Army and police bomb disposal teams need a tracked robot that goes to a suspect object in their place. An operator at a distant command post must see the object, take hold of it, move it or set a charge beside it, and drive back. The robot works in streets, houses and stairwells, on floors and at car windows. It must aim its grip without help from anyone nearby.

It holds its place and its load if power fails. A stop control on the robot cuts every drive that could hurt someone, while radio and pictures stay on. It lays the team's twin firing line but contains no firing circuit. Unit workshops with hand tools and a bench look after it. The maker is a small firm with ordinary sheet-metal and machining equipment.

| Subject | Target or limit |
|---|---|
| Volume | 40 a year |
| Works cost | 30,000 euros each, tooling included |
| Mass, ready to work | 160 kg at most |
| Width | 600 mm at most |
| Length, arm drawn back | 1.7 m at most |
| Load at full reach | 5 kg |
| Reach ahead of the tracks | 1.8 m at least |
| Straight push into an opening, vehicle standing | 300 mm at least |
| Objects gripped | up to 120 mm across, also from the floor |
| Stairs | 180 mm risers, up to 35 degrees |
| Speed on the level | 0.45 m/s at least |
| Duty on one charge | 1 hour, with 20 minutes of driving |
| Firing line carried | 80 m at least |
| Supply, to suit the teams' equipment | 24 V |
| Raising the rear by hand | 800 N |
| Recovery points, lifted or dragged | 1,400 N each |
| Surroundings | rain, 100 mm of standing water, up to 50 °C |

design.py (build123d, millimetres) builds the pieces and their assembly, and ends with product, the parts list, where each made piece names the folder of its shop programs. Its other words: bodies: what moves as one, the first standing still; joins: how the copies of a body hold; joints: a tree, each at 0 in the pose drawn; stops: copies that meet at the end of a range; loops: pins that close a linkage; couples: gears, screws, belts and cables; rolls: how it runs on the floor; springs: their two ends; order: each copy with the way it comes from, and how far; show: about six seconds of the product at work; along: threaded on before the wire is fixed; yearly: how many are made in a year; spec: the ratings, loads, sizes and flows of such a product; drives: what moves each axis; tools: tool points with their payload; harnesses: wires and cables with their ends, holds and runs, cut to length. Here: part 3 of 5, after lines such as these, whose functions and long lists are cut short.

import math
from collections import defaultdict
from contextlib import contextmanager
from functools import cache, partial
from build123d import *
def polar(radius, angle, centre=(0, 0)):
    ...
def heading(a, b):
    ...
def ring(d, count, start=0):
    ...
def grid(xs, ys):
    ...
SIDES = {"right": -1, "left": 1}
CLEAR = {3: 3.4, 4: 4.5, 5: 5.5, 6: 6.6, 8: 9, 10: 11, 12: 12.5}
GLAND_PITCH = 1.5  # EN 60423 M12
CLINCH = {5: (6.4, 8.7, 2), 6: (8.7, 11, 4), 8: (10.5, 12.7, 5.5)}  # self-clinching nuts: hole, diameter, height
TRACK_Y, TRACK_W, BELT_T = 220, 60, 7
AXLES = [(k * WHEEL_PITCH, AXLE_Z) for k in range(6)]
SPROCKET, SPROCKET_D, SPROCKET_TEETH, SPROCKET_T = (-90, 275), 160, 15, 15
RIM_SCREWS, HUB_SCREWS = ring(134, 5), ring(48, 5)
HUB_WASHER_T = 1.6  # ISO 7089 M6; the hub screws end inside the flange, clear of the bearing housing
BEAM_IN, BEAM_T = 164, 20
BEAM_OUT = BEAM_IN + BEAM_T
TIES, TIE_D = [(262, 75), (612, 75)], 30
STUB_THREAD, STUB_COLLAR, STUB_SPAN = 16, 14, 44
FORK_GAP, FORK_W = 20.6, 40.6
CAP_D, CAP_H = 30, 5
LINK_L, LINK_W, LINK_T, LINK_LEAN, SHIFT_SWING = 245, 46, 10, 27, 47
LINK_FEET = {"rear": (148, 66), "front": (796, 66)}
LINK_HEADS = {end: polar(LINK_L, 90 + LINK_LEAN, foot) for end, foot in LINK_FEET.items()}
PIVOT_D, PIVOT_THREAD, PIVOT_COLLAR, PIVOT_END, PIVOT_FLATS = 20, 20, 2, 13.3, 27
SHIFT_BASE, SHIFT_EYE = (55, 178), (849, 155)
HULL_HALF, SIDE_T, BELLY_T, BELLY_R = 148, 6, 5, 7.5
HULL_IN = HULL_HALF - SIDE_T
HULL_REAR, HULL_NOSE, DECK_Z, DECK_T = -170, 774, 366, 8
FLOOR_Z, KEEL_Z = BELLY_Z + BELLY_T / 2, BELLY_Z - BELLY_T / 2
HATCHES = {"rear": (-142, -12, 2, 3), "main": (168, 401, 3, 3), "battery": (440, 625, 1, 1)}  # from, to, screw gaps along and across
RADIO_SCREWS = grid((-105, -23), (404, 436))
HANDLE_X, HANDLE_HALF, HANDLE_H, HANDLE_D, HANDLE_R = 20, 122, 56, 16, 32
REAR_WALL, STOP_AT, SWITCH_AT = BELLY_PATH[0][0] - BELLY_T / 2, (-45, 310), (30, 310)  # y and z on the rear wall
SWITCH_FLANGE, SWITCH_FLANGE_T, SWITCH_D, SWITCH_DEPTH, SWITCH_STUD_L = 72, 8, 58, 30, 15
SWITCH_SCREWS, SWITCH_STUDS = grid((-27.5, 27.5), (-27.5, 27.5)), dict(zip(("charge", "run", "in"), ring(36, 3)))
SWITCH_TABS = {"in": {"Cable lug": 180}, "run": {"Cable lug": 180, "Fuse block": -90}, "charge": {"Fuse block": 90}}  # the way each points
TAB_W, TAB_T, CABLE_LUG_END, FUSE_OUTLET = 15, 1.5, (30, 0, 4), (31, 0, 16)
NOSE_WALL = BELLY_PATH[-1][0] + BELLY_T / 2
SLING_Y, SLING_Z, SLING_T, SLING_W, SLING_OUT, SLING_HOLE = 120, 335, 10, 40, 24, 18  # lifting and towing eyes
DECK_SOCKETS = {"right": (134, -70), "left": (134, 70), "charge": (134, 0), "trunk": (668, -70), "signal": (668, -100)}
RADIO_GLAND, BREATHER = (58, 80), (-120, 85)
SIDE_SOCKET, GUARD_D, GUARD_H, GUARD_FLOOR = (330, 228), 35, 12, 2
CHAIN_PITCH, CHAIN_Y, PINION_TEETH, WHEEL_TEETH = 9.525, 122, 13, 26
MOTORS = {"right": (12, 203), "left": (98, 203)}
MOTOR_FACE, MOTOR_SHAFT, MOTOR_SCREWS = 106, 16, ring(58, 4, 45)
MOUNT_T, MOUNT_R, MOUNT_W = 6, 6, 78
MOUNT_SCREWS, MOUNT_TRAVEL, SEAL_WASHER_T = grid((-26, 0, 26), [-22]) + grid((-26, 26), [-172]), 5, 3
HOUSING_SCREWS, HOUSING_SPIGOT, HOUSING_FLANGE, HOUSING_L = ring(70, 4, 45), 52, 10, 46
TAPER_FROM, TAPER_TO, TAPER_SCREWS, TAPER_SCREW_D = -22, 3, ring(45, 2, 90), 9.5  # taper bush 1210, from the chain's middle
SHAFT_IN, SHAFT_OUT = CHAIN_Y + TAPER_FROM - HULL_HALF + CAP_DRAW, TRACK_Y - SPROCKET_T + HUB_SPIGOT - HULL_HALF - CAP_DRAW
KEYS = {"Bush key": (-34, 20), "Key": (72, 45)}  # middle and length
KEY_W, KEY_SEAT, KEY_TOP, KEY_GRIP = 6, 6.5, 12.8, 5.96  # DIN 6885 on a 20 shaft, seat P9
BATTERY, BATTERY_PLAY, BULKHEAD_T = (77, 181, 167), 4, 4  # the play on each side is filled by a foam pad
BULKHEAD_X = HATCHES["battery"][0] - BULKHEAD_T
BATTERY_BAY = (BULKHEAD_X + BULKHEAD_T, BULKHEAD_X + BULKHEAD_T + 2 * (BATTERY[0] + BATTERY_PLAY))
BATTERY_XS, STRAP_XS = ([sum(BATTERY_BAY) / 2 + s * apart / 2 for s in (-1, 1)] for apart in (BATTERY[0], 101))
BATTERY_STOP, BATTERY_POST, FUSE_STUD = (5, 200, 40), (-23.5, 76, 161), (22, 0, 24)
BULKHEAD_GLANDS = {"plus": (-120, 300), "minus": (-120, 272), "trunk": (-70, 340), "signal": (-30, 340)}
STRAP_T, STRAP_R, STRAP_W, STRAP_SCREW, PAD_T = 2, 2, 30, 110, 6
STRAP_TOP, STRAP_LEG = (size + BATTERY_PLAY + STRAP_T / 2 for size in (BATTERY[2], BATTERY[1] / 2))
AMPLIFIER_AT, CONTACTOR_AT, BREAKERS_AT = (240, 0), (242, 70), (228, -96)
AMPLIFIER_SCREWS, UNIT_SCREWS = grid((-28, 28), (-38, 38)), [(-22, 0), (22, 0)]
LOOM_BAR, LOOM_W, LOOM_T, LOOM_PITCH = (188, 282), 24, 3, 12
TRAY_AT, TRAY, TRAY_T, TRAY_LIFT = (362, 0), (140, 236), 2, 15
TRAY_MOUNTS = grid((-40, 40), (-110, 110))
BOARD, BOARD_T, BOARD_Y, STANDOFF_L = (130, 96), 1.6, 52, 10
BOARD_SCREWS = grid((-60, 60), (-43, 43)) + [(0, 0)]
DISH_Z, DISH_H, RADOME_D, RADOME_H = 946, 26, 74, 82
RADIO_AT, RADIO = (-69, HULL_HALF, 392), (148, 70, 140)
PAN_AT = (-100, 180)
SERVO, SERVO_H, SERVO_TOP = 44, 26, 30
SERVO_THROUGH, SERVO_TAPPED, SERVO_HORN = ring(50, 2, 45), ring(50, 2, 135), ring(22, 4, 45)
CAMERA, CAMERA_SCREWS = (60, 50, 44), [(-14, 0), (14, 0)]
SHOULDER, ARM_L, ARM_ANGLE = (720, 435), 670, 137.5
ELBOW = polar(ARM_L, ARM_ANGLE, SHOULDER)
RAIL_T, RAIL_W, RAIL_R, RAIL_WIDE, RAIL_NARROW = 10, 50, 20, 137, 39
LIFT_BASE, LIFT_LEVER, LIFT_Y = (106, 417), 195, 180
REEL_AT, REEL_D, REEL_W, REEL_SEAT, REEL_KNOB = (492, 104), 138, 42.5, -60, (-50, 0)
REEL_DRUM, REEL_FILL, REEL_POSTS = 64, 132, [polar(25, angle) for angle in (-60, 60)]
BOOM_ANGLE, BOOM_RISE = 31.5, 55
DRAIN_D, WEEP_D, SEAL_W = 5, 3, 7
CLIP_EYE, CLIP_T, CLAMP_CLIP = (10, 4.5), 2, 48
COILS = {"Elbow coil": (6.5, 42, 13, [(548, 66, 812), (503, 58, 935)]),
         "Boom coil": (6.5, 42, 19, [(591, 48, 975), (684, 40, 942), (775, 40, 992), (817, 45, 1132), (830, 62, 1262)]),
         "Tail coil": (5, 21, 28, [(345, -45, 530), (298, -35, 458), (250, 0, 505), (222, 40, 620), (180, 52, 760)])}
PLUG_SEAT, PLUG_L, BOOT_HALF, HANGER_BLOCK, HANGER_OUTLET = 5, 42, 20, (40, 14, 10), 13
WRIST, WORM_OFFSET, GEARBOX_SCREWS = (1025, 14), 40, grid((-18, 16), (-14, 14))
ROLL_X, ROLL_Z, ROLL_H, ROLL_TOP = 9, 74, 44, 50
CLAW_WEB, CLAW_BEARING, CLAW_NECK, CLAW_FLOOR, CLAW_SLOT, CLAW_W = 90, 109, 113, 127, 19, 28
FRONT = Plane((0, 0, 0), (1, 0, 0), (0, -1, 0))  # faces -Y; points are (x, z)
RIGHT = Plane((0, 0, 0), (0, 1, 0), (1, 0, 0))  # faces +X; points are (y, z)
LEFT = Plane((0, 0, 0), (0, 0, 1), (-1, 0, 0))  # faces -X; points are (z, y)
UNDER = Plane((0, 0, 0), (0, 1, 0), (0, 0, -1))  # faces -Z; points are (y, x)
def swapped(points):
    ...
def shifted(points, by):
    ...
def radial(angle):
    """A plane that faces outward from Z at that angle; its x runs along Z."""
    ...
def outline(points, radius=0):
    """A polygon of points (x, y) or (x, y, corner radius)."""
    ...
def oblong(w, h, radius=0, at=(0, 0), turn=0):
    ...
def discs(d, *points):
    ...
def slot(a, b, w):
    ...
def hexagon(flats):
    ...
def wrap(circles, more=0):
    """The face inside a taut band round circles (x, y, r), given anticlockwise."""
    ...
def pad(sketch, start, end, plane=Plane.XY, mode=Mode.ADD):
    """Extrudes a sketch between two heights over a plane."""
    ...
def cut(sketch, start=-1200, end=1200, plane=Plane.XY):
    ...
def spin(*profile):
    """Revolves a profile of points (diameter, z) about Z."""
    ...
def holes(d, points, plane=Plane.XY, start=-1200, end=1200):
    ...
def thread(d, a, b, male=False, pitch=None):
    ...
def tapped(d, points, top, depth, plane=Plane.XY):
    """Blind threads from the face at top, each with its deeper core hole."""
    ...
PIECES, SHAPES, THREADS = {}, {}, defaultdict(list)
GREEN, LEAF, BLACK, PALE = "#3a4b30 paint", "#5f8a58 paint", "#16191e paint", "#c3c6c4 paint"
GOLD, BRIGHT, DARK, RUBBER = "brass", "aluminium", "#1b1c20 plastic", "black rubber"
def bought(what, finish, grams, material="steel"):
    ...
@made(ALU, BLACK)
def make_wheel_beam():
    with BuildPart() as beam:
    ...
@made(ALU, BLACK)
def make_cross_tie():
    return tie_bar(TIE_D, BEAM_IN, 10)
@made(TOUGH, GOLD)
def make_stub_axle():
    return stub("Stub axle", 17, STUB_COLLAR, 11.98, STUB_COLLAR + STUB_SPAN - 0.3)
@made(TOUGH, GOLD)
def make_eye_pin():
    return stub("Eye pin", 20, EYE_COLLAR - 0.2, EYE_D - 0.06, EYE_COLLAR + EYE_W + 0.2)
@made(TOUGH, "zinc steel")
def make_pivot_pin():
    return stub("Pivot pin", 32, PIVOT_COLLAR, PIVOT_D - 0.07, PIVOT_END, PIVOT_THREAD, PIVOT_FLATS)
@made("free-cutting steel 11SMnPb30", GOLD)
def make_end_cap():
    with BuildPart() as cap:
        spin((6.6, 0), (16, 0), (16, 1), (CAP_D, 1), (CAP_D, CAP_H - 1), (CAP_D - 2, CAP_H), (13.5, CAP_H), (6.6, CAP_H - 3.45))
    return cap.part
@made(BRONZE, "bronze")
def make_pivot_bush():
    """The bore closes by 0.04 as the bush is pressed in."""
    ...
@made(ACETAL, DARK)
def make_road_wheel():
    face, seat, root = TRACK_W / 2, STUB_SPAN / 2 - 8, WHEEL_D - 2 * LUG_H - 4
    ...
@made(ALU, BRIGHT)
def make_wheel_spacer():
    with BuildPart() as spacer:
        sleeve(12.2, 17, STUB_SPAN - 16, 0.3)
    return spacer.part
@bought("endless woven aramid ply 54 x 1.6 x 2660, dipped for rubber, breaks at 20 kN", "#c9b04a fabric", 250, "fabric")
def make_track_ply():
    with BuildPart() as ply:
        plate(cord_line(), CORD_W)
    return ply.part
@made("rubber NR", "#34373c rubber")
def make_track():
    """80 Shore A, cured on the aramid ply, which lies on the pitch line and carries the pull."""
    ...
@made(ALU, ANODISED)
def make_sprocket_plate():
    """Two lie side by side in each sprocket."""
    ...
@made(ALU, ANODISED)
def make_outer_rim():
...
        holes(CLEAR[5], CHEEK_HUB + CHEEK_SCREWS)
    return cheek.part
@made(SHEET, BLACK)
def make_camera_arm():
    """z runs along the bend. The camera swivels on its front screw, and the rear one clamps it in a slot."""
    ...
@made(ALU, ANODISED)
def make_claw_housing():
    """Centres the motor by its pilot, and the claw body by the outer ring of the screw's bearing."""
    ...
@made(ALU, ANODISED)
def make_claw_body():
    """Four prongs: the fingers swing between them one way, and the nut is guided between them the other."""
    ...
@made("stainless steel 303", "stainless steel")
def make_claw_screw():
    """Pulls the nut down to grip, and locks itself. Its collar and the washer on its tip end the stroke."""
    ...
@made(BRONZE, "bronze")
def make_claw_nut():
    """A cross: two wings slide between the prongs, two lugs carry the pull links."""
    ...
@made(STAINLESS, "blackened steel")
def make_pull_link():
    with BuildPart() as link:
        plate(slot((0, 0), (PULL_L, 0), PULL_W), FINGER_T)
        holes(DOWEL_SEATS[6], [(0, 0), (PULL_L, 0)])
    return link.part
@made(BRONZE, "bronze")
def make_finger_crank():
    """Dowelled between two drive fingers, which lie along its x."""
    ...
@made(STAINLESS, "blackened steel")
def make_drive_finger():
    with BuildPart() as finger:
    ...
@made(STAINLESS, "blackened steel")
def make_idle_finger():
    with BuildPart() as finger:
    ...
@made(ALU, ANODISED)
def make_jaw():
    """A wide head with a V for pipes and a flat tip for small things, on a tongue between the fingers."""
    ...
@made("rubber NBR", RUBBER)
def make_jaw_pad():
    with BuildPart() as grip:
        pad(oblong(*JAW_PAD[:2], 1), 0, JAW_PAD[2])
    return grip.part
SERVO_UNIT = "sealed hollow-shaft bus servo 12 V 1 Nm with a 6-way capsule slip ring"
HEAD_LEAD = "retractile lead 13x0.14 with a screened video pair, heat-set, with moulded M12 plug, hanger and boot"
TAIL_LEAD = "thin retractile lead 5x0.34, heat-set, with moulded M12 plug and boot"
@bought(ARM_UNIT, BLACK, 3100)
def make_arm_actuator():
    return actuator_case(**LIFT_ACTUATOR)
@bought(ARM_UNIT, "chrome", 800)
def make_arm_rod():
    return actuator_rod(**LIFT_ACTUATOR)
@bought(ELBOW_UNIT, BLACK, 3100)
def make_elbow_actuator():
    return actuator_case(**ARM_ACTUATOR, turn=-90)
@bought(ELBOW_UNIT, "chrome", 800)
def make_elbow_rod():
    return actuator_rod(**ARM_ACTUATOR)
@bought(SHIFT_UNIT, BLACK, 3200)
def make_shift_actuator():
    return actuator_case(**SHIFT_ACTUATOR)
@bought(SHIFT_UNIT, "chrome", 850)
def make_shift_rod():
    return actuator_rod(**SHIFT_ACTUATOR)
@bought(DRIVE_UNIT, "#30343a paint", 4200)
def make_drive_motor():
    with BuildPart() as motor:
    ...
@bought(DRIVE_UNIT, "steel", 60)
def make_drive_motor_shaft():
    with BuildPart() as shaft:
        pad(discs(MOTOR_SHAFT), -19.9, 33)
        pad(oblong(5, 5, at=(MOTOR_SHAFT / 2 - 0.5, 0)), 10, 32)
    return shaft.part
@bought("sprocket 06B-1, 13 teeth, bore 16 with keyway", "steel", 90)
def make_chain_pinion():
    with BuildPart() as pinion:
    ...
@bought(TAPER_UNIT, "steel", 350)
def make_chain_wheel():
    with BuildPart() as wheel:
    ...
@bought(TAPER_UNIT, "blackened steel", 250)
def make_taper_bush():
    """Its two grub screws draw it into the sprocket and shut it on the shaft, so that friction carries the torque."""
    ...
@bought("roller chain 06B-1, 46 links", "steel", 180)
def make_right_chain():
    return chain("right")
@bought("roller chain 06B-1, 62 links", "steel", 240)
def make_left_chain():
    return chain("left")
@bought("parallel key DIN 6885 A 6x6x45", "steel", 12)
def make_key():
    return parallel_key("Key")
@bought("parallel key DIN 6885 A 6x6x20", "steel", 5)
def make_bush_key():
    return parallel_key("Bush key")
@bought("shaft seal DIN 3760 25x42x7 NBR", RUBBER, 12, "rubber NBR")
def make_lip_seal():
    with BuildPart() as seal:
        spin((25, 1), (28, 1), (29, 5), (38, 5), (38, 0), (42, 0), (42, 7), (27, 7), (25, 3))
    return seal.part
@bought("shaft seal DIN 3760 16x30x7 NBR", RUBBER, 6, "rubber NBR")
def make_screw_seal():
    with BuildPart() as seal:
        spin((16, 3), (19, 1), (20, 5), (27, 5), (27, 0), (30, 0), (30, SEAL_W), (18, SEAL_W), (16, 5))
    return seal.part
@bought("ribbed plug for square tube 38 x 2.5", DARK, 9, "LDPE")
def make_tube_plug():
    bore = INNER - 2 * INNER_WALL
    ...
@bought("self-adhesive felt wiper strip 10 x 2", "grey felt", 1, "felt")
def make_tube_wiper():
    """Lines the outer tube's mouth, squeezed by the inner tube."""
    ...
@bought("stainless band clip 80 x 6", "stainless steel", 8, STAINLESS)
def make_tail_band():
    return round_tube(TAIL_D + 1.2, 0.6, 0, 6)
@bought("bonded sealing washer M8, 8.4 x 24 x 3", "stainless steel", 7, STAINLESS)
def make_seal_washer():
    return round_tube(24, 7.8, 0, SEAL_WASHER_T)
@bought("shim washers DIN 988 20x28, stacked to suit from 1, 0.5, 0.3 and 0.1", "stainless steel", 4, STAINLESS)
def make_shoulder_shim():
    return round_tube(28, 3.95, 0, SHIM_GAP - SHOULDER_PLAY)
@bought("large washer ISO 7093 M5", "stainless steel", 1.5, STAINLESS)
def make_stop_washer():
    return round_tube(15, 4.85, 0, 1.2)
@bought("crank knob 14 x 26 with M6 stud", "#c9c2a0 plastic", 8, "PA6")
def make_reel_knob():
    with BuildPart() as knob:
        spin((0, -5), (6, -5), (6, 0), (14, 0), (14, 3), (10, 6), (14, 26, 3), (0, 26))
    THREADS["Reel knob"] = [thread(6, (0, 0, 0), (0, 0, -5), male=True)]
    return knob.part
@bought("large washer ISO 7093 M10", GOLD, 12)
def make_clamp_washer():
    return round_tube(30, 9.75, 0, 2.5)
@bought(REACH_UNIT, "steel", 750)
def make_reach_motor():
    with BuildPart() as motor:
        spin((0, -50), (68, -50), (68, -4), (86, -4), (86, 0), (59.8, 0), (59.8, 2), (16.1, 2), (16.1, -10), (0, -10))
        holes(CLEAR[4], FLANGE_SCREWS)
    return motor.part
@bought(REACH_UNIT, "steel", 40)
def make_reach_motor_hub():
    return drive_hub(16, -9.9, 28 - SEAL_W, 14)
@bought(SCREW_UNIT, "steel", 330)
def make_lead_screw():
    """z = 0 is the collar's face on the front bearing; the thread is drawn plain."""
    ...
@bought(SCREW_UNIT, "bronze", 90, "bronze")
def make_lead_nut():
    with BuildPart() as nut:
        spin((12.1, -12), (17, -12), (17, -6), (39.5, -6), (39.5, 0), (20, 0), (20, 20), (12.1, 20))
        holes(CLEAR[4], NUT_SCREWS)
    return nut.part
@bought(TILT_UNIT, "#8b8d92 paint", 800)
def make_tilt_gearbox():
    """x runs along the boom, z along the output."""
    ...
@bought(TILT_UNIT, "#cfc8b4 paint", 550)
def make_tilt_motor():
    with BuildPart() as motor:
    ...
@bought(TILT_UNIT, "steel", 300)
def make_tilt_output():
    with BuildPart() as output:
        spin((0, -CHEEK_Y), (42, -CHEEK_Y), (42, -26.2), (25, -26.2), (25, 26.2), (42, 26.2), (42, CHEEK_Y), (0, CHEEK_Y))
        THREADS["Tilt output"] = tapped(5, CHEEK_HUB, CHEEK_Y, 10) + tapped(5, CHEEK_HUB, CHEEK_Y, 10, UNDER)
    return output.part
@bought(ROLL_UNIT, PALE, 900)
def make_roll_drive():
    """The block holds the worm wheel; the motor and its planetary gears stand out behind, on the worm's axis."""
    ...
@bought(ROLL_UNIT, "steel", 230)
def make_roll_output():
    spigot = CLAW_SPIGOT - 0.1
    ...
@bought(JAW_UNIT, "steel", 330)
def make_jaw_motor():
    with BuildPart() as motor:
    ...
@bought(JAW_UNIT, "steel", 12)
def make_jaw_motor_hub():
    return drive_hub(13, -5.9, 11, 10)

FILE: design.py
@bought(SERVO_UNIT, BLACK, 110)
def make_servo():
    with BuildPart() as servo:
        pad(oblong(SERVO, SERVO, 4), 0, SERVO_H)
        holes(30.1, [(0, 0)], start=SERVO_H - 6)
        holes(CLEAR[3], SERVO_THROUGH)
        holes(6, SERVO_THROUGH, start=SERVO_H - 6)
        THREADS["Servo"] = tapped(3, swapped(SERVO_TAPPED), 0, 8, UNDER)
    return servo.part


@bought(SERVO_UNIT, BLACK, 15)
def make_servo_horn():
    with BuildPart() as horn:
        pad(discs(30), SERVO_H - 5.9, SERVO_TOP)
        THREADS["Servo horn"] = tapped(3, SERVO_HORN, SERVO_TOP, 7)
    return horn.part


def camera_case(name):
    """Looks along x; its mounting face is on top."""
    length, width, height = CAMERA
    with BuildPart() as camera:
        pad(oblong(width, height, 6), -length / 2, length / 2, RIGHT)
        pad(discs(36) - discs(30), length / 2, length / 2 + 7, RIGHT)
        pad(discs(16), length / 2, length / 2 + 3, RIGHT)
        THREADS[name] = tapped(4, CAMERA_SCREWS, height / 2, 8)
    return camera.part


@bought("sealed colour camera 12 V 3 W with lamp ring, balanced video output and M8 socket", "#a9adb3 paint", 190, "aluminium")
def make_camera():
    return camera_case("Camera")


@bought("sealed colour camera 12 V 3 W with lamp ring, balanced video output and flying lead", "#a9adb3 paint", 190, "aluminium")
def make_rear_camera():
    return camera_case("Rear camera")


RADIO_SOCKETS, RADIO_COAX = (122, 76), (30, 60)


@bought("sealed command and video radio 12 V 15 W with two balanced video inputs", BLACK, 1700, "aluminium")
def make_radio():
    """Its lid, at y = 0, lies on the hull's upstand."""
    length, width, height = RADIO
    with BuildPart() as radio:
        pad(oblong(length, height, 5, (0, height / 2)), -width, 0, FRONT)
        cut(oblong(200, 200, at=(0, height / 2)) - oblong(length - 2, height - 2, 4, (0, height / 2)), -6, -5, FRONT)
        pad(discs(8, *grid((-62, -21, 21, 62), (70, 130)), (-62, 100), (62, 100)), 0, 2, FRONT)
        pad(discs(20, *grid([width / 2], RADIO_SOCKETS)), length / 2, length / 2 + 8, RIGHT)
        pad(discs(9, *grid(RADIO_COAX, [width / 2])), length / 2, length / 2 + 6, LEFT)
        THREADS["Radio"] = (tapped(6, shifted(RADIO_SCREWS, (-RADIO_AT[0], -RADIO_AT[2])), 0, 12, FRONT)
                            + tapped(3, shifted(SERVO_THROUGH, (PAN_AT[0] - RADIO_AT[0], PAN_AT[1] - RADIO_AT[1])), height, 7))
    return radio.part


@bought("video aerial 2.4 GHz in a radome", "#dcdcd8 plastic", 160, "ASA")
def make_radome():
    with BuildPart() as radome:
        spin((0, 0), (RADOME_D, 0), (RADOME_D, RADOME_H, 4), (0, RADOME_H))
        THREADS["Radome"] = tapped(4, swapped(ring(56, 3, 30)), 0, 8, UNDER)
    return radome.part


@bought("ground plane aerial 430 MHz with four radials", BLACK, 140)
def make_command_aerial():
    with BuildPart() as aerial:
        spin((0, -20), (23.8, -20), (23.8, 0), (34, 0), (34, 6), (22, 12), (22, 44), (10, 52), (8, 105), (4, 110), (3, 222), (0, 222))
        for angle in range(0, 360, 90):
            pad(discs(5, (38, 0)), 8, 62, radial(angle))
    return aerial.part


@bought("twin firing cable, 2 x 0.6 copper, 1.2 x 2.4 over its insulation, 100 m, 12.5 ohm, wound on its reel", DARK, 730, "PVC")
def make_firing_cable():
    return round_tube(REEL_FILL, (REEL_FILL - REEL_DRUM) / 2, 5, REEL_W - 5)


@bought("insulated binding post with 4 mm socket and M4 stud", "nickel", 7, "brass")
def make_binding_post():
    with BuildPart() as post:
        spin((0, -8), (4, -8), (4, 0), (10, 0), (10, 5), (7, 5), (7, 9), (10, 9), (10, 18, 1), (4, 18), (4, 10), (0, 10))
    THREADS["Binding post"] = [thread(4, (0, 0, 0), (0, 0, -8), male=True)]
    return post.part


@bought("sealed lead battery 12 V 22 Ah, M5 terminals", "#2b2d31 plastic", 6300, "ABS")
def make_battery():
    x, y, top = BATTERY_POST
    with BuildPart() as battery:
        pad(oblong(*BATTERY[:2], 4), 0, BATTERY[2])
        for side in (-1, 1):
            cut(oblong(28, 30, at=(x - 3, side * (y + 1))), top - 6)
            pad(discs(12, (x, side * y)), top - 6, top)
        THREADS["Battery"] = tapped(5, grid([x], (-y, y)), top, 9)
    return battery.part


@bought("battery terminal fuse 58 V 75 A in its holder, M5 tab and stud", DARK, 45, "PBT")
def make_link_fuse():
    """Stands on one post; a flexible lead joins its stud to the other battery."""
    x, _, top = FUSE_STUD
    with BuildPart() as fuse:
        pad(slot((0, 0), (x, 0), 14), 0, 2)
        pad(oblong(21, 21, 3, (x, 0)), 0, top - 3)
        pad(discs(12, (x, 0)), top - 3, top)
        holes(CLEAR[5], [(0, 0)])
    return fuse.part


@bought("dual motor amplifier 24 V 2 x 32 A with screw terminals", "#2a2f38 paint", 260, "aluminium")
def make_drive_amplifier():
    with BuildPart() as amplifier:
        pad(oblong(70, 90, 3), 0, 12)
        pad(oblong(14, 76, at=(-27, 0)), 12, 30)
        pad(oblong(8, 16, at=(28, 0)), 12, 20)
        for x in range(-12, 20, 6):
            pad(oblong(2, 90, at=(x, 0)), 12, 26)
        THREADS["Drive amplifier"] = tapped(4, swapped(AMPLIFIER_SCREWS), 0, 8, UNDER)
    return amplifier.part


@bought("contactor 24 V 80 A, coil 4 W", DARK, 300, "PBT")
def make_contactor():
    with BuildPart() as contactor:
        pad(oblong(58, 40, 5), 0, 12)
        pad(discs(40), 12, 50)
        pad(discs(12, (-11, 0), (11, 0)), 50, 56)
        THREADS["Contactor"] = tapped(4, swapped(UNIT_SCREWS), 0, 8, UNDER)
    return contactor.part


@bought("stud-mounted fuse block 32 V with one 10 A blade fuse, M8 tab and 6.3 spade outlet", DARK, 25, "PBT")
def make_fuse_block():
    """Its tab lies on a stud of the isolator, so that no thin wire comes before the fuse."""
    x, _, top = FUSE_OUTLET
    with BuildPart() as block:
        pad(oblong(TAB_W + 8, TAB_W, 2, (4, 0)), 0, TAB_T)
        pad(oblong(26, 22, 2, (x - 5, 0)), 0, top)
        pad(oblong(5, 19, at=(x - 12, 0)), top, top + 10)
        holes(8.4, [(0, 0)])
    return block.part


@bought("tubular cable lug 10 mm2 for M8, tinned, with insulating sleeve", "nickel", 8, "copper")
def make_cable_lug():
    end, _, axis = CABLE_LUG_END
    with BuildPart() as lug:
        pad(oblong(TAB_W + 8, TAB_W, 2, (4, 0)), 0, TAB_T)
        pad(discs(8.4, (0, axis)), 13, end, RIGHT)
        holes(8.4, [(0, 0)])
    return lug.part


BREAKER_H = 26
BREAKER_WAYS = {"feed": (24, 26), "tracks": (-16, 26), "hull": (44, 26), "arm": (44, -4)}
RETURN_WAYS = {"battery": (10, -28), "tracks": (-16, -28), "board": (-3, -28), "charger": (-30, -28), "hull": (44, 18), "arm": (44, -12)}


@bought("distribution block 32 V with self-resetting breakers of 50, 15 and 10 A and a return bar, screw terminals", DARK, 260, "PBT")
def make_breaker_block():
    with BuildPart() as block:
        pad(oblong(104, 72, 4), 0, BREAKER_H)
        for x in (-36, -14, 8):
            pad(oblong(18, 28, 2, (x, 0)), BREAKER_H, BREAKER_H + 10)
        THREADS["Breaker block"] = tapped(4, swapped(UNIT_SCREWS), 0, 8, UNDER)
    return block.part


@bought("sealed latching stop button 22 mm with 40 mm mushroom head, 24 V 3 A, normally closed", "#b3211b plastic", 45, "PA6")
def make_stop_button():
    with BuildPart() as button:
        spin((0, -38), (20, -38), (20, -18), (22, -18), (22, 0), (29, 0), (29, 8), (18, 8), (18, 22), (40, 22), (40, 34, 7), (0, 34))
    THREADS["Stop button"] = [thread(22, (0, 0, 0), (0, 0, -18), True, 1)]
    return button.part


@bought("sealed battery isolator switch 32 V 200 A, changeover: run, off, charge; flange 72 x 72, three M8 studs", DARK, 220, "PA6")
def make_main_switch():
    """Barriers part its studs, and keep each lug from turning."""
    studs, tip = SWITCH_STUDS.values(), -SWITCH_DEPTH - SWITCH_STUD_L
    bed = oblong(TAB_W + 20.2, TAB_W + 0.2, at=(10, 0)) + oblong(40, 23, at=(32.5, 0))
    beds = [Pos(*SWITCH_STUDS[stud]) * Rot(0, 0, -turn) * bed for stud, tabs in SWITCH_TABS.items() for turn in tabs.values()]
    with BuildPart() as switch:
        pad(oblong(SWITCH_FLANGE, SWITCH_FLANGE, 8), 0, SWITCH_FLANGE_T)
        spin((0, 2 - SWITCH_DEPTH), (SWITCH_D, 2 - SWITCH_DEPTH, 2), (SWITCH_D, 16, 3), (0, 16))
        pad(oblong(50, 12, 5), 16, 34)
        pad(discs(SWITCH_D - 5) - beds, -SWITCH_DEPTH - 2 * TAB_T, 0)
        pad(discs(TAB_W - 1, *studs), -SWITCH_DEPTH, 0)
        pad(discs(8, *studs), tip, 0)
        holes(CLEAR[5], SWITCH_SCREWS)
    THREADS["Main switch"] = [thread(8, (*p, -SWITCH_DEPTH), (*p, tip), male=True) for p in studs]
    return switch.part


@bought("panel nut M22x1", "steel", 8)
def make_panel_nut():
    with BuildPart() as nut:
        pad(hexagon(27) - discs(22), 0, 4)
    THREADS["Panel nut"] = [thread(22, (0, 0, 0), (0, 0, 4), pitch=1)]
    return nut.part


@bought("gland lock nut M12x1.5", "nickel", 1.9, "brass")
def make_gland_nut():
    THREADS["Gland nut"] = [thread(12, (0, 0, 0), (0, 0, 2.8), pitch=GLAND_PITCH)]
    return hex_nut(12, 15, 2.8)


@bought("P-clip for 5 to 6 mm cable, M4", DARK, 2, "PA6")
def make_cable_clip():
    with BuildPart() as clip:
        pad(discs(9, CLIP_EYE) + oblong(15, CLIP_T, at=(2.5, CLIP_T / 2)), -5, 5, FRONT)
        holes(6.1, [CLIP_EYE], FRONT)
        holes(CLEAR[4], [(0, 0)])
    return clip.part


@bought("M12 panel socket with wires, thread M12x1.5", "nickel", 18, "brass")
def make_panel_socket():
    with BuildPart() as socket:
        pad(discs(12), -8, PLUG_SEAT + 9)
        pad(hexagon(17), 0, PLUG_SEAT)
    THREADS["Panel socket"] = [thread(12, (0, 0, 0), (0, 0, -8), True, GLAND_PITCH), thread(12, (0, 0, PLUG_SEAT), (0, 0, PLUG_SEAT + 9), True, 1)]
    return socket.part


@bought("screw cap M12x1 with seal", DARK, 3, "PA6")
def make_dust_cap():
    with BuildPart() as cap:
        spin((12, 0), (16, 0), (16, 11), (14, 12), (0, 12), (0, 10), (12, 10))
    THREADS["Dust cap"] = [thread(12, (0, 0, 0), (0, 0, 10), pitch=1)]
    return cap.part


@bought("breather vent M12x1.5 with membrane and O-ring", DARK, 4, "PA6")
def make_breather():
    with BuildPart() as vent:
        spin((6, -8), (12, -8), (12, 0), (15, 0), (15, 6, 2), (0, 6), (0, 4), (6, 4))
        pad(hexagon(16) - discs(6), 0, 4)
        holes(2, [(0, 2.5)], FRONT)
    THREADS["Breather"] = [thread(12, (0, 0, 0), (0, 0, -8), True, GLAND_PITCH)]
    return vent.part


@bought("felt washer 17x30x2.5", "grey felt", 1, "felt")
def make_drag_washer():
    return round_tube(CAP_D, 6.5, 0, 2.5)


def lead_plug(name, d=15):
    with BuildPart() as moulding:
        spin((12, 0), (d, 0), (d, 13), (d - 2, 13), (d - 2, 15), (d, 15), (d - 1, 30), (d - 6, PLUG_L), (0, PLUG_L), (0, 10), (12, 10))
    THREADS[name] = [thread(12, (0, 0, 0), (0, 0, 10), pitch=1)]
    return moulding.part


def lead_boot():
    """Its shoulder bears on a cable clip, and takes the coil's pull."""
    with BuildPart() as boot:
        spin((0, -BOOT_HALF), (8, -BOOT_HALF), (8.8, -5), (6.1, -5), (6.1, BOOT_HALF), (0, BOOT_HALF))
    return boot.part


def biarc(a, leaving, b, arriving):
    """Two tangent arcs from a to b."""
    along, bend = (b - a).dot(leaving + arriving), 2 * (1 - leaving.dot(arriving))
    arm = (b - a).length ** 2 / (along + math.sqrt(along ** 2 + bend * (b - a).length ** 2))
    first = Edge.make_tangent_arc(a, leaving, (a + b + (leaving - arriving) * arm) / 2)
    return first, Edge.make_tangent_arc(first @ 1, first % 1, b)


def coil(name):
    """A helix round the line in which it hangs; both ends lie on Z, and the end turns run out into that line."""
    (cable, d, turns, points), local = COILS[name], PLACES[name][0].inverse()
    start, end = (local * outlet for outlet in NAMED[name])
    ways, count = (way(start), -way(end)), 8 * turns
    middle, helix = Spline(start.position, *((local * Pos(p)).position for p in points), end.position, tangents=ways), []
    for k in range(count + 1):
        ahead = middle % (k / count)
        across = ahead.cross(way(local, Y)).normalized()
        u, v = polar(d / 2 * math.sin(math.pi / 2 * min(1, k / 12, (count - k) / 12)) ** 2, 45 * k)
        helix.append(middle @ (k / count) + across * u + ahead.cross(across) * v)
    tangents = [ways[0], *((b - a).normalized() for a, b in zip(helix, helix[2:])), ways[1]]
    arcs = [arc for k in range(0, count, 4) for arc in biarc(helix[k], tangents[k], helix[k + 4], tangents[k + 4])]
    with BuildPart() as spiral:
        sweep(Plane((0, 0, 0), z_dir=ways[0]) * discs(cable), Wire(arcs))
    return spiral.part


@bought("M12 plug, 5 pins, sealed", DARK, 20, "PBT")
def make_actuator_plug():
    return lead_plug("Actuator plug")


@bought("M12 plug, 8 pins, screened and sealed", DARK, 24, "PBT")
def make_signal_plug():
    return lead_plug("Signal plug")


@bought("M12 power plug, 4 pins, sealed", DARK, 30, "PBT")
def make_trunk_plug():
    return lead_plug("Trunk plug", 18)


@bought(HEAD_LEAD, DARK, 20, "PBT")
def make_head_plug():
    return lead_plug("Head plug")


@bought(HEAD_LEAD, RUBBER, 95, "TPU")
def make_elbow_coil():
    return coil("Elbow coil")


@bought(HEAD_LEAD, DARK, 8, "PBT")
def make_lead_hanger():
    with BuildPart() as hanger:
        pad(oblong(*HANGER_BLOCK[:2], 5), 0, HANGER_BLOCK[2])
        holes(CLEAR[4], [(0, 0)])
    return hanger.part


@bought(HEAD_LEAD, RUBBER, 135, "TPU")
def make_boom_coil():
    return coil("Boom coil")


@bought(HEAD_LEAD, DARK, 4, "PBT")
def make_head_boot():
    return lead_boot()


@bought(TAIL_LEAD, DARK, 20, "PBT")
def make_tail_plug():
    return lead_plug("Tail plug")


@bought(TAIL_LEAD, RUBBER, 60, "TPU")
def make_tail_coil():
    return coil("Tail coil")


@bought(TAIL_LEAD, DARK, 4, "PBT")
def make_tail_boot():
    return lead_boot()


@bought("rubber mount 15 x 15, M4 both ends", RUBBER, 7, "rubber")
def make_rubber_mount():
    with BuildPart() as mount:
        pad(discs(15), 0, TRAY_LIFT)
        holes(4, [(0, 0)], end=7)
        holes(4, [(0, 0)], start=8)
    THREADS["Rubber mount"] = [thread(4, (0, 0, 0), (0, 0, 7)), thread(4, (0, 0, TRAY_LIFT), (0, 0, 8))]
    return mount.part


@bought("clamping screw M8x32 with adjustable lever, 80 long", BLACK, 85, "zinc")
def make_clamp_lever():
    with BuildPart() as lever:
        spin((0, -32), (7, -32), (8, -31.5), (8, 0), (14, 0), (14, 8), (19, 10), (19, 30, 3), (0, 30))
        pad(wrap([(0, 0, 7), (76, 0, 4)]), 21, 29)
        pad(slot((66, 0), (78, 0), 12), 20, 30)
    THREADS["Clamp lever"] = [thread(8, (0, 0, 0), (0, 0, -32), male=True)]
    return lever.part


@bought("wing screw DIN 316 M6x10", "steel", 12)
def make_wing_screw():
    with BuildPart() as wing:
        spin((0, -10), (5, -10), (6, -9.5), (6, 0), (12, 0), (10, 9), (0, 9))
        pad(outline([(-4, 1), (4, 1), (17, 9, 3), (13, 18, 3), (0, 8), (-13, 18, 3), (-17, 9, 3)]), -1.3, 1.3, FRONT)
    THREADS["Wing screw"] = [thread(6, (0, 0, 0), (0, 0, -10), male=True)]
    return wing.part


# Standard parts

SOCKET_KEY = {3: 2.5, 4: 3, 5: 4, 6: 5, 8: 6, 10: 8}
SMALL_KEY = {3: 2, 4: 2.5, 5: 3, 6: 4, 8: 5, 10: 6}
CAP_HEAD = {3: 5.5, 4: 7, 5: 8.5, 6: 10, 8: 13, 10: 16}
BUTTON_HEAD = {3: 5.7, 4: 7.6, 5: 9.5, 6: 10.5, 8: 14, 10: 17.5}
BEARINGS = {6001: (12, 17.1, 28, 8), 6004: (20, 27, 42, 12)}


def shank(d, length):
    return [(0, -length), (0.8 * d, -length), (d, 0.1 * d - length)]

def cap_screw(d, length):
    with BuildPart() as screw:
        spin(*shank(d, length), (d, 0), (CAP_HEAD[d], 0), (CAP_HEAD[d], 0.9 * d), (CAP_HEAD[d] - 0.2 * d, d), (0, d))
        cut(hexagon(SOCKET_KEY[d]), 0.45 * d)
    return screw.part


def button_screw(d, length):
    head = BUTTON_HEAD[d]
    with BuildPart() as screw:
        spin(*shank(d, length), (d, 0), (head, 0), (head, 0.1 * d), (0.8 * head, 0.36 * d), (0.5 * head, 0.55 * d), (0, 0.55 * d))
        cut(hexagon(SMALL_KEY[d]), 0.15 * d)
    return screw.part


def sunk_screw(d, length):
    with BuildPart() as screw:
        spin(*shank(d, length), (d, -0.62 * d), (2.24 * d, 0), (0, 0))
        cut(hexagon(SMALL_KEY[d]), -0.4 * d)
    return screw.part


def set_screw(d, length):
    with BuildPart() as screw:
        spin(*shank(d, length), (d, 0), (0, 0))
        cut(hexagon(d / 2), -0.4 * d)
    return screw.part


def hex_nut(d, across, height, collar=0):
    with BuildPart() as nut:
        pad(hexagon(across), 0, height)
        if collar:
            pad(discs(0.9 * across), height, height + collar)
        holes(d, [(0, 0)])
    return nut.part


def e_clip():
    with BuildPart() as clip:
        pad(discs(18.5) - discs(9) - outline([(0, -3.9), (10, -4.5), (10, 4.5), (0, 3.9)]), 0, 1.1)
    return clip.part


def clinch_nut(d):
    hole, outside, height = CLINCH[d]
    with BuildPart() as nut:
        spin((d, -0.9), (hole, -0.9), (hole, 0), (outside, 0), (outside, height), (d, height))
    return nut.part


@bought("self-clinching nut M8", "zinc steel", 3.5)
def make_large_clinch_nut():
    THREADS["Large clinch nut"] = [thread(8, (0, 0, CLINCH[8][2]), (0, 0, -0.9))]
    return clinch_nut(8)


THRUST_BEARING = "double row angular contact ball bearing 3200 2RS, 10x30x14"


@bought(THRUST_BEARING, "steel", 15)
def make_inner_ring_3200():
    return round_tube(16.4, 3.2, 0, 14)


@bought(THRUST_BEARING, "steel", 36)
def make_outer_ring_3200():
    return round_tube(30, 6.55, 0, 14)


REACH_BEARING = "angular contact ball bearing 7200 B 2RS, 40 degrees, 10x30x9"


@bought(REACH_BEARING, "steel", 9)
def make_inner_ring_7200():
    return round_tube(16.4, 3.2, 0, 9)


@bought(REACH_BEARING, "steel", 23)
def make_outer_ring_7200():
    return round_tube(30, 6.55, 0, 9)


def gland():
    with BuildPart() as fitting:
        spin((7, -8), (12, -8), (12, 5.5), (16.7, 5.5), (16.7, 16), (12, 22), (7, 22))
        pad(hexagon(15) - discs(7), 0, 3.5)
    return fitting.part


def standard(name, code, shape, *sizes, **more):
    PIECES.setdefault(name, {"bought": code, **more})
    SHAPES.setdefault(name, partial(shape, *sizes))
    return name


SCREWS = {"Cap": ("ISO4762", cap_screw, "stainless steel"), "Button": ("ISO7380", button_screw, "stainless steel"),
          "Black": ("ISO7380", button_screw, "blackened steel"), "Sunk": ("ISO10642", sunk_screw, "stainless steel"),
          "Set": ("ISO4026", set_screw, "blackened steel")}
for number, (bore, shoulder, outside, width) in BEARINGS.items():
    standard(f"Inner ring {number}", f"BEARING {number}", round_tube, shoulder, (shoulder - bore) / 2, 0, width)
    standard(f"Outer ring {number}", f"BEARING {number}", round_tube, outside, (outside - shoulder - 0.5) / 2, 0, width)
standard("Nut M8", "ISO4032 M8", hex_nut, 8, 13, 6.8)
standard("Lock nut M6", "ISO7040 M6", hex_nut, 6, 10, 5.2, 1.8)
standard("Lock nut M12", "ISO7040 M12", hex_nut, 12, 18, 10.8, 3.6)
standard("Thin nut M10", "ISO4035 M10", hex_nut, 10, 16, 5)
standard("Thin nut M12", "ISO4035 M12", hex_nut, 12, 18, 6)
standard("Hub washer", "ISO7089 M6", round_tube, 12, 2.8, 0, HUB_WASHER_T, finish="blackened steel")
standard("Pin clip", "DIN6799 9", e_clip)
standard("Clinch nut", "CLINCH M5", clinch_nut, 5)
standard("Clinch nut M6", "CLINCH M6", clinch_nut, 6)
standard("Standoff", f"STANDOFF M3x{STANDOFF_L}", round_tube, 4.2, 0.6, 0, STANDOFF_L)
standard("Insert", "INSERT M4x8", round_tube, 5, 0.5, -8, 0)
standard("Gland", "GLAND M12", gland, finish="nickel")
for d, length in ((4, 18), (6, 18), (6, CLAW_W), (8, 16)):
    standard(f"Dowel {d}x{length}", f"ISO2338 {d}x{length}", lambda d, length: dowel(d, length), d, length)


def dowel(d, length):
    with BuildPart() as pin:
        spin((0, 0), (0.8 * d, 0), (d, 0.1 * d), (d, length - 0.1 * d), (0.8 * d, length), (0, length))
    return pin.part


# ---------------------------------------------------------------- Assembly, in the order of fitting
# Threads without a lock nut are set in threadlocker; screws, pins and housings that pass a wall of the hull, the junction box or
# the tail are bedded in sealant; chains, screws that drive, and bushes are greased. These compounds are no pieces

PLACES, BODIES = defaultdict(list), defaultdict(list)
ORDER, JOINS, JOINTS, LOOPS, COUPLES, STOPS, DRIVES, SPRINGS, NAMED = [], [], [], [], [], [], [], [], {}
BENCHES = [ORDER]
X, Y, Z = Vector(1, 0, 0), Vector(0, 1, 0), Vector(0, 0, 1)
ARM = Pos(SHOULDER[0], 0, SHOULDER[1]) * Rot(0, -ARM_ANGLE, 0)
BOOM = Pos(ELBOW[0], 0, ELBOW[1]) * Rot(0, -BOOM_ANGLE, 0) * Pos(0, 0, BOOM_RISE)
HEAD = Pos((BOOM * Pos(WRIST[0], 0, WRIST[1])).position)
ROLL = HEAD * Pos(ROLL_X, 0, ROLL_Z)
CLAW = ROLL * Pos(0, 0, ROLL_TOP) * Rot(0, 0, 90)
WEB = ARM * Pos(0, 0, RAIL_W / 2)
PAN = Pos(*PAN_AT, RADIO_AT[2] + RADIO[2])
FLIP = Rot(180, 0, 0)
UNDER_THE_ARM = [X * -420, Y * -400]
LENGTHWISE = Location(RIGHT)  # z along the frame's x, x along its y
AXIAL = BOOM * LENGTHWISE
TUBES = AXIAL * Rot(0, 0, 45)


def up(z):
    return Pos(0, 0, z)


def way(place, direction=Z):
    return (place * Pos(direction)).position - place.position


def sideways(y, point=(0, 0), turn=0):
    """For a piece drawn in side view, its middle at y."""
    return Pos(point[0], y, point[1]) * Rot(90, 0, 0) * Rot(0, 0, turn)


def outward(side, y, point):
    """z points away from the robot's middle, from y on that side."""
    return Pos(point[0], side * y, point[1]) * Rot(-90 * side, 0, 0)


def inward(side, y, point):
    return outward(side, y, point) * FLIP


def copy(piece, body, place):
    PLACES[piece].append(place)
    BODIES[body].append(f"{piece}-{len(PLACES[piece])}")
    return BODIES[body][-1]


def place_of(name):
    piece, number = name.rsplit("-", 1)
    return PLACES[piece][int(number) - 1]


def put(names, *path, **how):
    """One step of the order; path leads from the place outward."""
    if len(path) == 1:
        how = {"from": tuple(path[0].normalized()), "travel": round(path[0].length), **how}
    elif path:
        how = {"path": [tuple(move) for move in path], **how}
    BENCHES[-1].append({"put": names, **how})


def fit(piece, body, place, *path, **joins):
    """Places a copy, brings it in along path (else down its own z), and joins it: weld=[copies]."""
    name = copy(piece, body, place)
    put([name], *(path or [way(place) * 60]) if BENCHES[-1] else ())
    JOINS.extend([name, other, kind] for kind, others in joins.items() for other in others)
    return name


def unit(parts, *path):
    """The parts (piece, body, place) of one bought unit go in together."""
    names = [copy(*part) for part in parts]
    put(names, *(path or [way(parts[0][2]) * 60]) if BENCHES[-1] else ())
    return names


@contextmanager
def bench(name, *path):
    """What is fitted inside is built aside, and then brought in along path."""
    BENCHES.append([])
    yield
    steps = BENCHES.pop()
    BENCHES[-1].append({"group": name, "steps": steps})
    put([f"@{name}"], *path)


def hatchway(place, first):
    """The way out from a place: the move first and, from inside the hull, on through the hatch of its room."""
    x, y, z = place.position + first
    if len(BENCHES) > 1 or not (HULL_REAR < x < HULL_NOSE and abs(y) < HULL_IN and FLOOR_Z < z < DECK_Z):
        return [first]
    start, end = min((span[:2] for span in HATCHES.values()), key=lambda span: abs(sum(span) / 2 - x))
    return [first, Vector((start + end) / 2 - x, -y / 2, 0), Z * (DECK_Z + 60 - z)]


def screws(kind, d, length, body, place, points=((0, 0),), path=()):
    code, shape, finish = SCREWS[kind]
    piece = standard(f"{kind} screw M{d}x{length}", f"{code} M{d}x{length}", shape, d, length, finish=finish)
    return [fit(piece, body, seat, *path or hatchway(seat, way(place) * (length + 5))) for seat in (place * Pos(*point) for point in points)]


def nut(piece, body, place):
    return fit(piece, body, place, *hatchway(place, way(place) * 40))


def end_cap(body, place):
    cap = fit("End cap", body, place, way(place) * 15)
    screws("Sunk", 6, 12, body, place * up(CAP_H))
    return cap


def bearing(number, shaft, housing, seat, place, side=1):
    rings = unit([(f"Inner ring {number}", shaft, place), (f"Outer ring {number}", housing, place)], way(place) * 60 * side)
    JOINS.append([rings[1], seat, "press"])
    return rings[0]


def plug_in(piece, body, socket):
    seat = place_of(NAMED[f"{socket} socket"]) * up(PLUG_SEAT)
    NAMED[f"{socket} plug"] = fit(piece, body, seat)
    return seat


def clevis_pin(body, middle):
    fit("Clevis pin", body, middle * up(FORK_W / 2))
    clip = middle * up(-FORK_W / 2 - 1.45)
    fit("Pin clip", body, clip, way(clip, -X) * 25)


def hinge(name, on, moves, place, axis=Y, **more):
    JOINTS.append({"name": name, "type": "hinge", "on": on, "moves": moves, "at": tuple(place.position), "axis": tuple(axis), **more})


def slide(name, on, moves, place, axis, limits, stops):
    JOINTS.append({"name": name, "type": "slide", "on": on, "moves": moves, "at": tuple(place.position), "axis": tuple(axis), "range": limits})
    STOPS.extend({"joint": name, "at": end, "between": pair} for end, pair in zip(limits, stops))


def loop(a, b, place, axis=Y):
    LOOPS.append({"between": [a, b], "at": tuple(place.position), "axis": tuple(axis)})


def drive(joint, by, rated, peak, speed, brake=True):
    """Ratings hold at the shortest lever of the range; no peak exceeds what the driver's current limit gives."""
    DRIVES.append({"joint": joint, "by": by, "rated": rated, "peak": peak, "speed": speed, "brake": brake})


def actuator(name, kind, sizes, on, base, moves, eye, motor_side, *path):
    """A linear actuator between two pins; motor_side is the way to which its motor lies."""
    along = (eye.position - base.position).normalized()
    case = Location(Plane(base.position, along, along.cross(motor_side)))
    length = (eye.position - base.position).length
    pair = unit([(f"{kind} actuator", f"{name} case", case), (f"{kind} rod", f"{name} rod", case * Pos(length, 0))], *path)
    hinge(f"{name} eye", on, f"{name} case", base)
    shut = round(sizes["closed"] - length, 2)
    slide(f"{name} stroke", f"{name} case", f"{name} rod", eye, along, [shut, round(shut + sizes["stroke"], 2)], [pair, pair])
    loop(f"{name} rod", moves, eye)
    NAMED[name] = pair[0]
    return pair


def road_wheel(name, body, seat):
    """A stub axle, and on it a wheel with two bearings."""
    fit("Stub axle", body, seat)
    first, middle = seat * up(STUB_COLLAR), seat * up(STUB_COLLAR + STUB_SPAN / 2)
    with bench(name, way(seat) * 70):
        NAMED[name] = wheel = fit("Road wheel", name, middle)
        bearing(6001, body, name, wheel, first, -1)
        fit("Wheel spacer", body, first * up(8))
        bearing(6001, body, name, wheel, first * up(STUB_SPAN - 8))
    end_cap(body, first * up(STUB_SPAN))
    hinge(name, body, name, middle)

def weld_hull():
    belly = fit("Hull belly", "hull", sideways(0))
    for (x, turn), s in grid(((REAR_WALL, 180), (NOSE_WALL, 0)), SIDES.values()):
        fit("Lifting eye", "hull", eye := sideways(s * SLING_Y, (x, SLING_Z), turn), way(eye, X) * 40, weld=[belly])
    fit("Battery stop", "hull", Pos(BATTERY_BAY[1] + BATTERY_STOP[0] / 2, 0, FLOOR_Z), Z * 240, weld=[belly])
    sides = []
    for name, s in SIDES.items():
        with bench(f"{name} hull side", Y * 60 * s):
            sides.append(fit("Hull side", "hull", sideways(s * (HULL_HALF - SIDE_T / 2)), weld=[belly]))
            for piece, points in zip(("Clinch nut M6", "Large clinch nut"), SIDE_NUTS.values()):
                for point in points:
                    fit(piece, "hull", inward(s, HULL_IN, point), press=sides[-1:])
    wall = Pos(BULKHEAD_X, 0) * LENGTHWISE
    bulkhead = fit("Bulkhead", "hull", wall, Z * 240, weld=[belly, *sides])
    fit("Loom bar", "hull", Pos(LOOM_BAR[0], 0, LOOM_BAR[1]), Z * 120, weld=sides)
    deck = fit("Deck", "hull", up(DECK_Z), Z * 120, weld=[belly, bulkhead, *sides])
    fit("Cross tube", "hull", sideways(0, LIFT_BASE), Y * 360, weld=sides)
    fit("Deck handle", "hull", Pos(HANDLE_X, 0, DECK_Z), weld=[deck])
    for point in grid(STRAP_XS, (-STRAP_SCREW, STRAP_SCREW)):
        fit("Clinch nut", "hull", Pos(*point, KEEL_Z) * FLIP, press=[belly])
    stop, switch = (Pos(REAR_WALL, *point) * Rot(0, -90, 0) for point in (STOP_AT, SWITCH_AT))
    for point in SWITCH_SCREWS:
        seat = switch * Pos(*point, -BELLY_T) * FLIP
        fit("Clinch nut", "hull", seat, *hatchway(seat, X * 30), press=[belly])
    fit("Main switch", "hull", switch)
    screws("Button", 5, 16, "hull", switch * up(SWITCH_FLANGE_T), SWITCH_SCREWS)
    fit("Stop button", "hull", stop)
    nut("Panel nut", "hull", stop * up(-BELLY_T) * FLIP)
    for name, point in DECK_SOCKETS.items():
        NAMED[f"{name} deck socket"] = fit("Panel socket", "hull", Pos(*point, DECK_Z))
    fit("Dust cap", "hull", Pos(*DECK_SOCKETS["charge"], DECK_Z + PLUG_SEAT))
    NAMED["radio gland"] = fit("Gland", "hull", Pos(*RADIO_GLAND, DECK_Z))
    for name, point in BULKHEAD_GLANDS.items():
        NAMED[f"{name} gland"] = fit("Gland", "hull", wall * Pos(*point) * FLIP, Vector(-12, 0, 0), Vector(-80, 25, 0), Z * 160)
    for name, s in SIDES.items():
        fit("Socket guard", "hull", outward(s, HULL_HALF, SIDE_SOCKET))
        NAMED[f"{name} side socket"] = fit("Panel socket", "hull", outward(s, HULL_HALF + GUARD_FLOOR, SIDE_SOCKET))
        for point in LINK_HEADS.values():
            fit("Pivot pin", "hull", outward(s, HULL_HALF, point))
            nut("Lock nut M12", "hull", inward(s, HULL_IN, point))


def fit_links(name, s):
    for end, foot in LINK_FEET.items():
        body, head = f"{name} {end} link", LINK_HEADS[end]
        with bench(body, Y * 40 * s):
            link = fit("Swing link", body, sideways(s * (BEAM_IN - PIVOT_COLLAR - LINK_T / 2), foot, 90 + LINK_LEAN))
            for point in (foot, head):
                fit("Pivot bush", body, outward(s, HULL_HALF + PIVOT_COLLAR, point), Y * -30 * s, press=[link])
        end_cap("hull", outward(s, HULL_HALF + PIVOT_END, head))
        if body == "right rear link":
            hinge("hull shift", "chassis", body, outward(s, BEAM_IN - 7, foot), range=[0, SHIFT_SWING])
            hinge("hull level", body, "hull", outward(s, BEAM_IN - 7, head))
        else:
            hinge(body, "chassis", body, outward(s, BEAM_IN - 7, foot))
            loop(body, "hull", outward(s, BEAM_IN - 7, head))


def fit_drive(name, s):
    """Gearmotor, chain, shaft and sprocket of one track."""
    shaft, rotor = f"{name} sprocket", f"{name} motor"
    seat, aim = outward(s, HULL_HALF, SPROCKET), Rot(0, 0, s * heading(SPROCKET, MOTORS[name]))
    with bench(f"{name} bearing housing", Y * 80 * s):
        housing = fit("Bearing housing", "hull", seat)
        inboard = bearing(6004, shaft, "hull", housing, seat * up(-10), -1)
        fit("Shaft spacer", shaft, seat * up(2))
        outboard = bearing(6004, shaft, "hull", housing, seat * up(24))
        fit("Lip seal", "hull", seat * up(HOUSING_L - SEAL_W), press=[housing])
        axle = fit("Drive shaft", shaft, seat, Y * 100 * s, press=[inboard, outboard])
    screws("Cap", 6, 20, "hull", seat * up(HOUSING_FLANGE), HOUSING_SCREWS)
    on_chain = outward(s, CHAIN_Y, SPROCKET)
    fit("Chain spacer", shaft, on_chain * up(TAPER_TO), Y * -45 * s, Z * 200)
    for piece, (z, _) in KEYS.items():
        key = seat * Pos(KEY_SEAT, 0, z) * Rot(0, 90, 0)
        fit(piece, shaft, key, *hatchway(key, way(key) * 20), press=[axle])
    wheel, _ = unit([("Chain wheel", shaft, on_chain), ("Taper bush", shaft, on_chain)], Y * -30 * s, Z * 200)
    end_cap(shaft, seat * up(SHAFT_IN - 0.5) * FLIP)
    face = outward(s, MOTOR_FACE, MOTORS[name])
    with bench(f"{name} gearmotor", Z * 25, X * (300 - MOTORS[name][0]), Y * -30 * s, Z * 260):
        fit("Motor mount", "hull", Location(Plane(face.position, Y * s, X * s)))
        motor = unit([("Drive motor", "hull", face), ("Drive motor shaft", rotor, face * aim)], Y * -60 * s)
        screws("Button", 6, 16, "hull", face * up(MOUNT_T), MOTOR_SCREWS)
        teeth = outward(s, CHAIN_Y, MOTORS[name]) * aim
        pinion = fit("Chain pinion", rotor, teeth)
        screws("Set", 5, 5, rotor, teeth * Pos(15, 0, 11) * Rot(0, 90, 0))
    for point in MOUNT_HOLES[name]:
        fit("Seal washer", "hull", Pos(*point, KEEL_Z) * FLIP)
        screws("Button", 8, 16, "hull", Pos(*point, KEEL_Z - SEAL_WASHER_T) * FLIP)
    links = copy(f"{name.capitalize()} chain", "hull", sideways(s * CHAIN_Y))
    put([links], in_place="wound")  # laid round both sprockets and closed with its connecting link
    middle = outward(s, TRACK_Y, SPROCKET)
    with bench(shaft, Y * 70 * s):
        fit("Sprocket hub", shaft, middle * up(-SPROCKET_T))
        NAMED[shaft] = [fit("Sprocket plate", shaft, middle * up(side * SPROCKET_T / 2)) for side in (-1, 1)]
        for point in HUB_SCREWS:
            fit("Hub washer", shaft, middle * Pos(*point, SPROCKET_T))
        screws("Black", 6, 40, shaft, middle * up(SPROCKET_T + HUB_WASHER_T), HUB_SCREWS)
        fit("Inner rim", shaft, middle * up(-TRACK_W / 2), Y * -60 * s)
        fit("Outer rim", shaft, middle * up(SPROCKET_T))
        screws("Cap", 5, 50, shaft, middle * up(TRACK_W / 2 - 5.5), RIM_SCREWS)
    end_cap(shaft, seat * up(SHAFT_OUT + 0.5))
    hinge(f"{name} track", "hull", shaft, seat * up(13))
    hinge(rotor, "hull", rotor, face)
    COUPLES.append({"follows": rotor, "drive": f"{name} track", "between": [pinion, wheel], "belt": links})
    drive(f"{name} track", motor, 43, 75, 375)


def fit_chassis():
    for name, s in SIDES.items():
        with bench(f"{name} wheel beam", Y * 120 * s):
            fit("Wheel beam", "chassis", sideways(s * (BEAM_IN + BEAM_T / 2)))
            for foot in LINK_FEET.values():
                fit("Pivot pin", "chassis", inward(s, BEAM_IN, foot))
            fit("Eye pin", "chassis", outward(s, BEAM_OUT, SHIFT_EYE))
            for k, point in enumerate(AXLES, 1):
                road_wheel(f"{name} wheel {k}", "chassis", outward(s, BEAM_OUT, point))
        for foot in LINK_FEET.values():
            end_cap("chassis", inward(s, BEAM_IN - PIVOT_END, foot))
    for point in TIES:
        fit("Cross tie", "chassis", sideways(0, point), Z * -80)
        for s in SIDES.values():
            screws("Black", 10, 40, "chassis", outward(s, BEAM_OUT, point))


def fit_board(piece, body, place):
    """A board on its standoffs; place is at their feet."""
    seat = place * up(STANDOFF_L)
    board = fit(piece, body, seat)
    screws("Cap", 3, 6, body, seat * up(BOARD_T), BOARD_SCREWS)
    return board


def standoffs(body, place, sheet):
    for point in BOARD_SCREWS:
        fit("Standoff", body, place * Pos(*point), way(place) * -20, press=[sheet])


def fit_electrics():
    for stud, tabs in SWITCH_TABS.items():
        seat = place_of("Main switch-1") * Pos(*SWITCH_STUDS[stud], -SWITCH_DEPTH) * FLIP
        for piece, turn in tabs.items():
            NAMED[f"{stud} {piece.lower()}"] = fit(piece, "hull", seat * Rot(0, 0, turn), *hatchway(seat, X * 30))
            seat *= up(TAB_T)
        nut("Nut M8", "hull", seat)
    for piece, point in (("Drive amplifier", AMPLIFIER_AT), ("Contactor", CONTACTOR_AT), ("Breaker block", BREAKERS_AT)):
        fit(piece, "hull", Pos(*point, FLOOR_Z), Z * 62, Vector(60, -point[1], 0), Z * 200)
    tray = Pos(*TRAY_AT, FLOOR_Z + TRAY_LIFT)
    with bench("board tray", Z * 70, X * -50, Z * 190):
        sheet = fit("Board tray", "hull", tray)
        for piece, y in (("Controller board", BOARD_Y), ("Bridge board", -BOARD_Y)):
            standoffs("hull", tray * Pos(0, y), sheet)
            fit_board(piece, "hull", tray * Pos(0, y))
        for point in TRAY_MOUNTS:
            fit("Rubber mount", "hull", tray * Pos(*point, -TRAY_LIFT), Z * -30)
        screws("Button", 4, 8, "hull", tray * up(TRAY_T), TRAY_MOUNTS)
    for point in sum(FLOOR_SCREWS.values(), []):
        screws("Button", 4, 10, "hull", Pos(*point, KEEL_Z) * FLIP)
    for x, turn, wall in zip(BATTERY_BAY, (90, -90), ("Bulkhead-1", "Battery stop-1")):
        seat = Pos(x, 0, FLOOR_Z + BATTERY_STOP[2] / 2) * Rot(0, turn, 0)
        fit("Battery pad", "hull", seat, way(seat) * 20, Z * 240, glue=[wall])
    for x, turn in zip(BATTERY_XS, (180, 0)):
        fit("Battery", "hull", Pos(x, 0, FLOOR_Z) * Rot(0, 0, turn), Z * 260)
    for x in STRAP_XS:
        floor = Pos(x, 0, FLOOR_Z)
        with bench(f"strap at {x}", Z * 260):
            strap = fit("Battery strap", "hull", floor * LENGTHWISE)
            fit("Battery pad", "hull", floor * up(STRAP_TOP - STRAP_T / 2 - PAD_T), Z * -200, glue=[strap])
            for s in SIDES.values():
                fit("Battery pad", "hull", inward(s, STRAP_LEG - STRAP_T / 2, (x, FLOOR_Z + 62)), Y * -20 * s, X * 60, glue=[strap])
        screws("Cap", 5, 10, "hull", floor * up(STRAP_T), grid([0], (-STRAP_SCREW, STRAP_SCREW)), [Z * 260])
    post = Pos(BATTERY_XS[1], 0, FLOOR_Z) * Pos(BATTERY_POST) * Rot(0, 0, 90)
    fit("Link fuse", "hull", post, Z * 100)
    screws("Cap", 5, 10, "hull", post * up(2), path=[Z * 100])
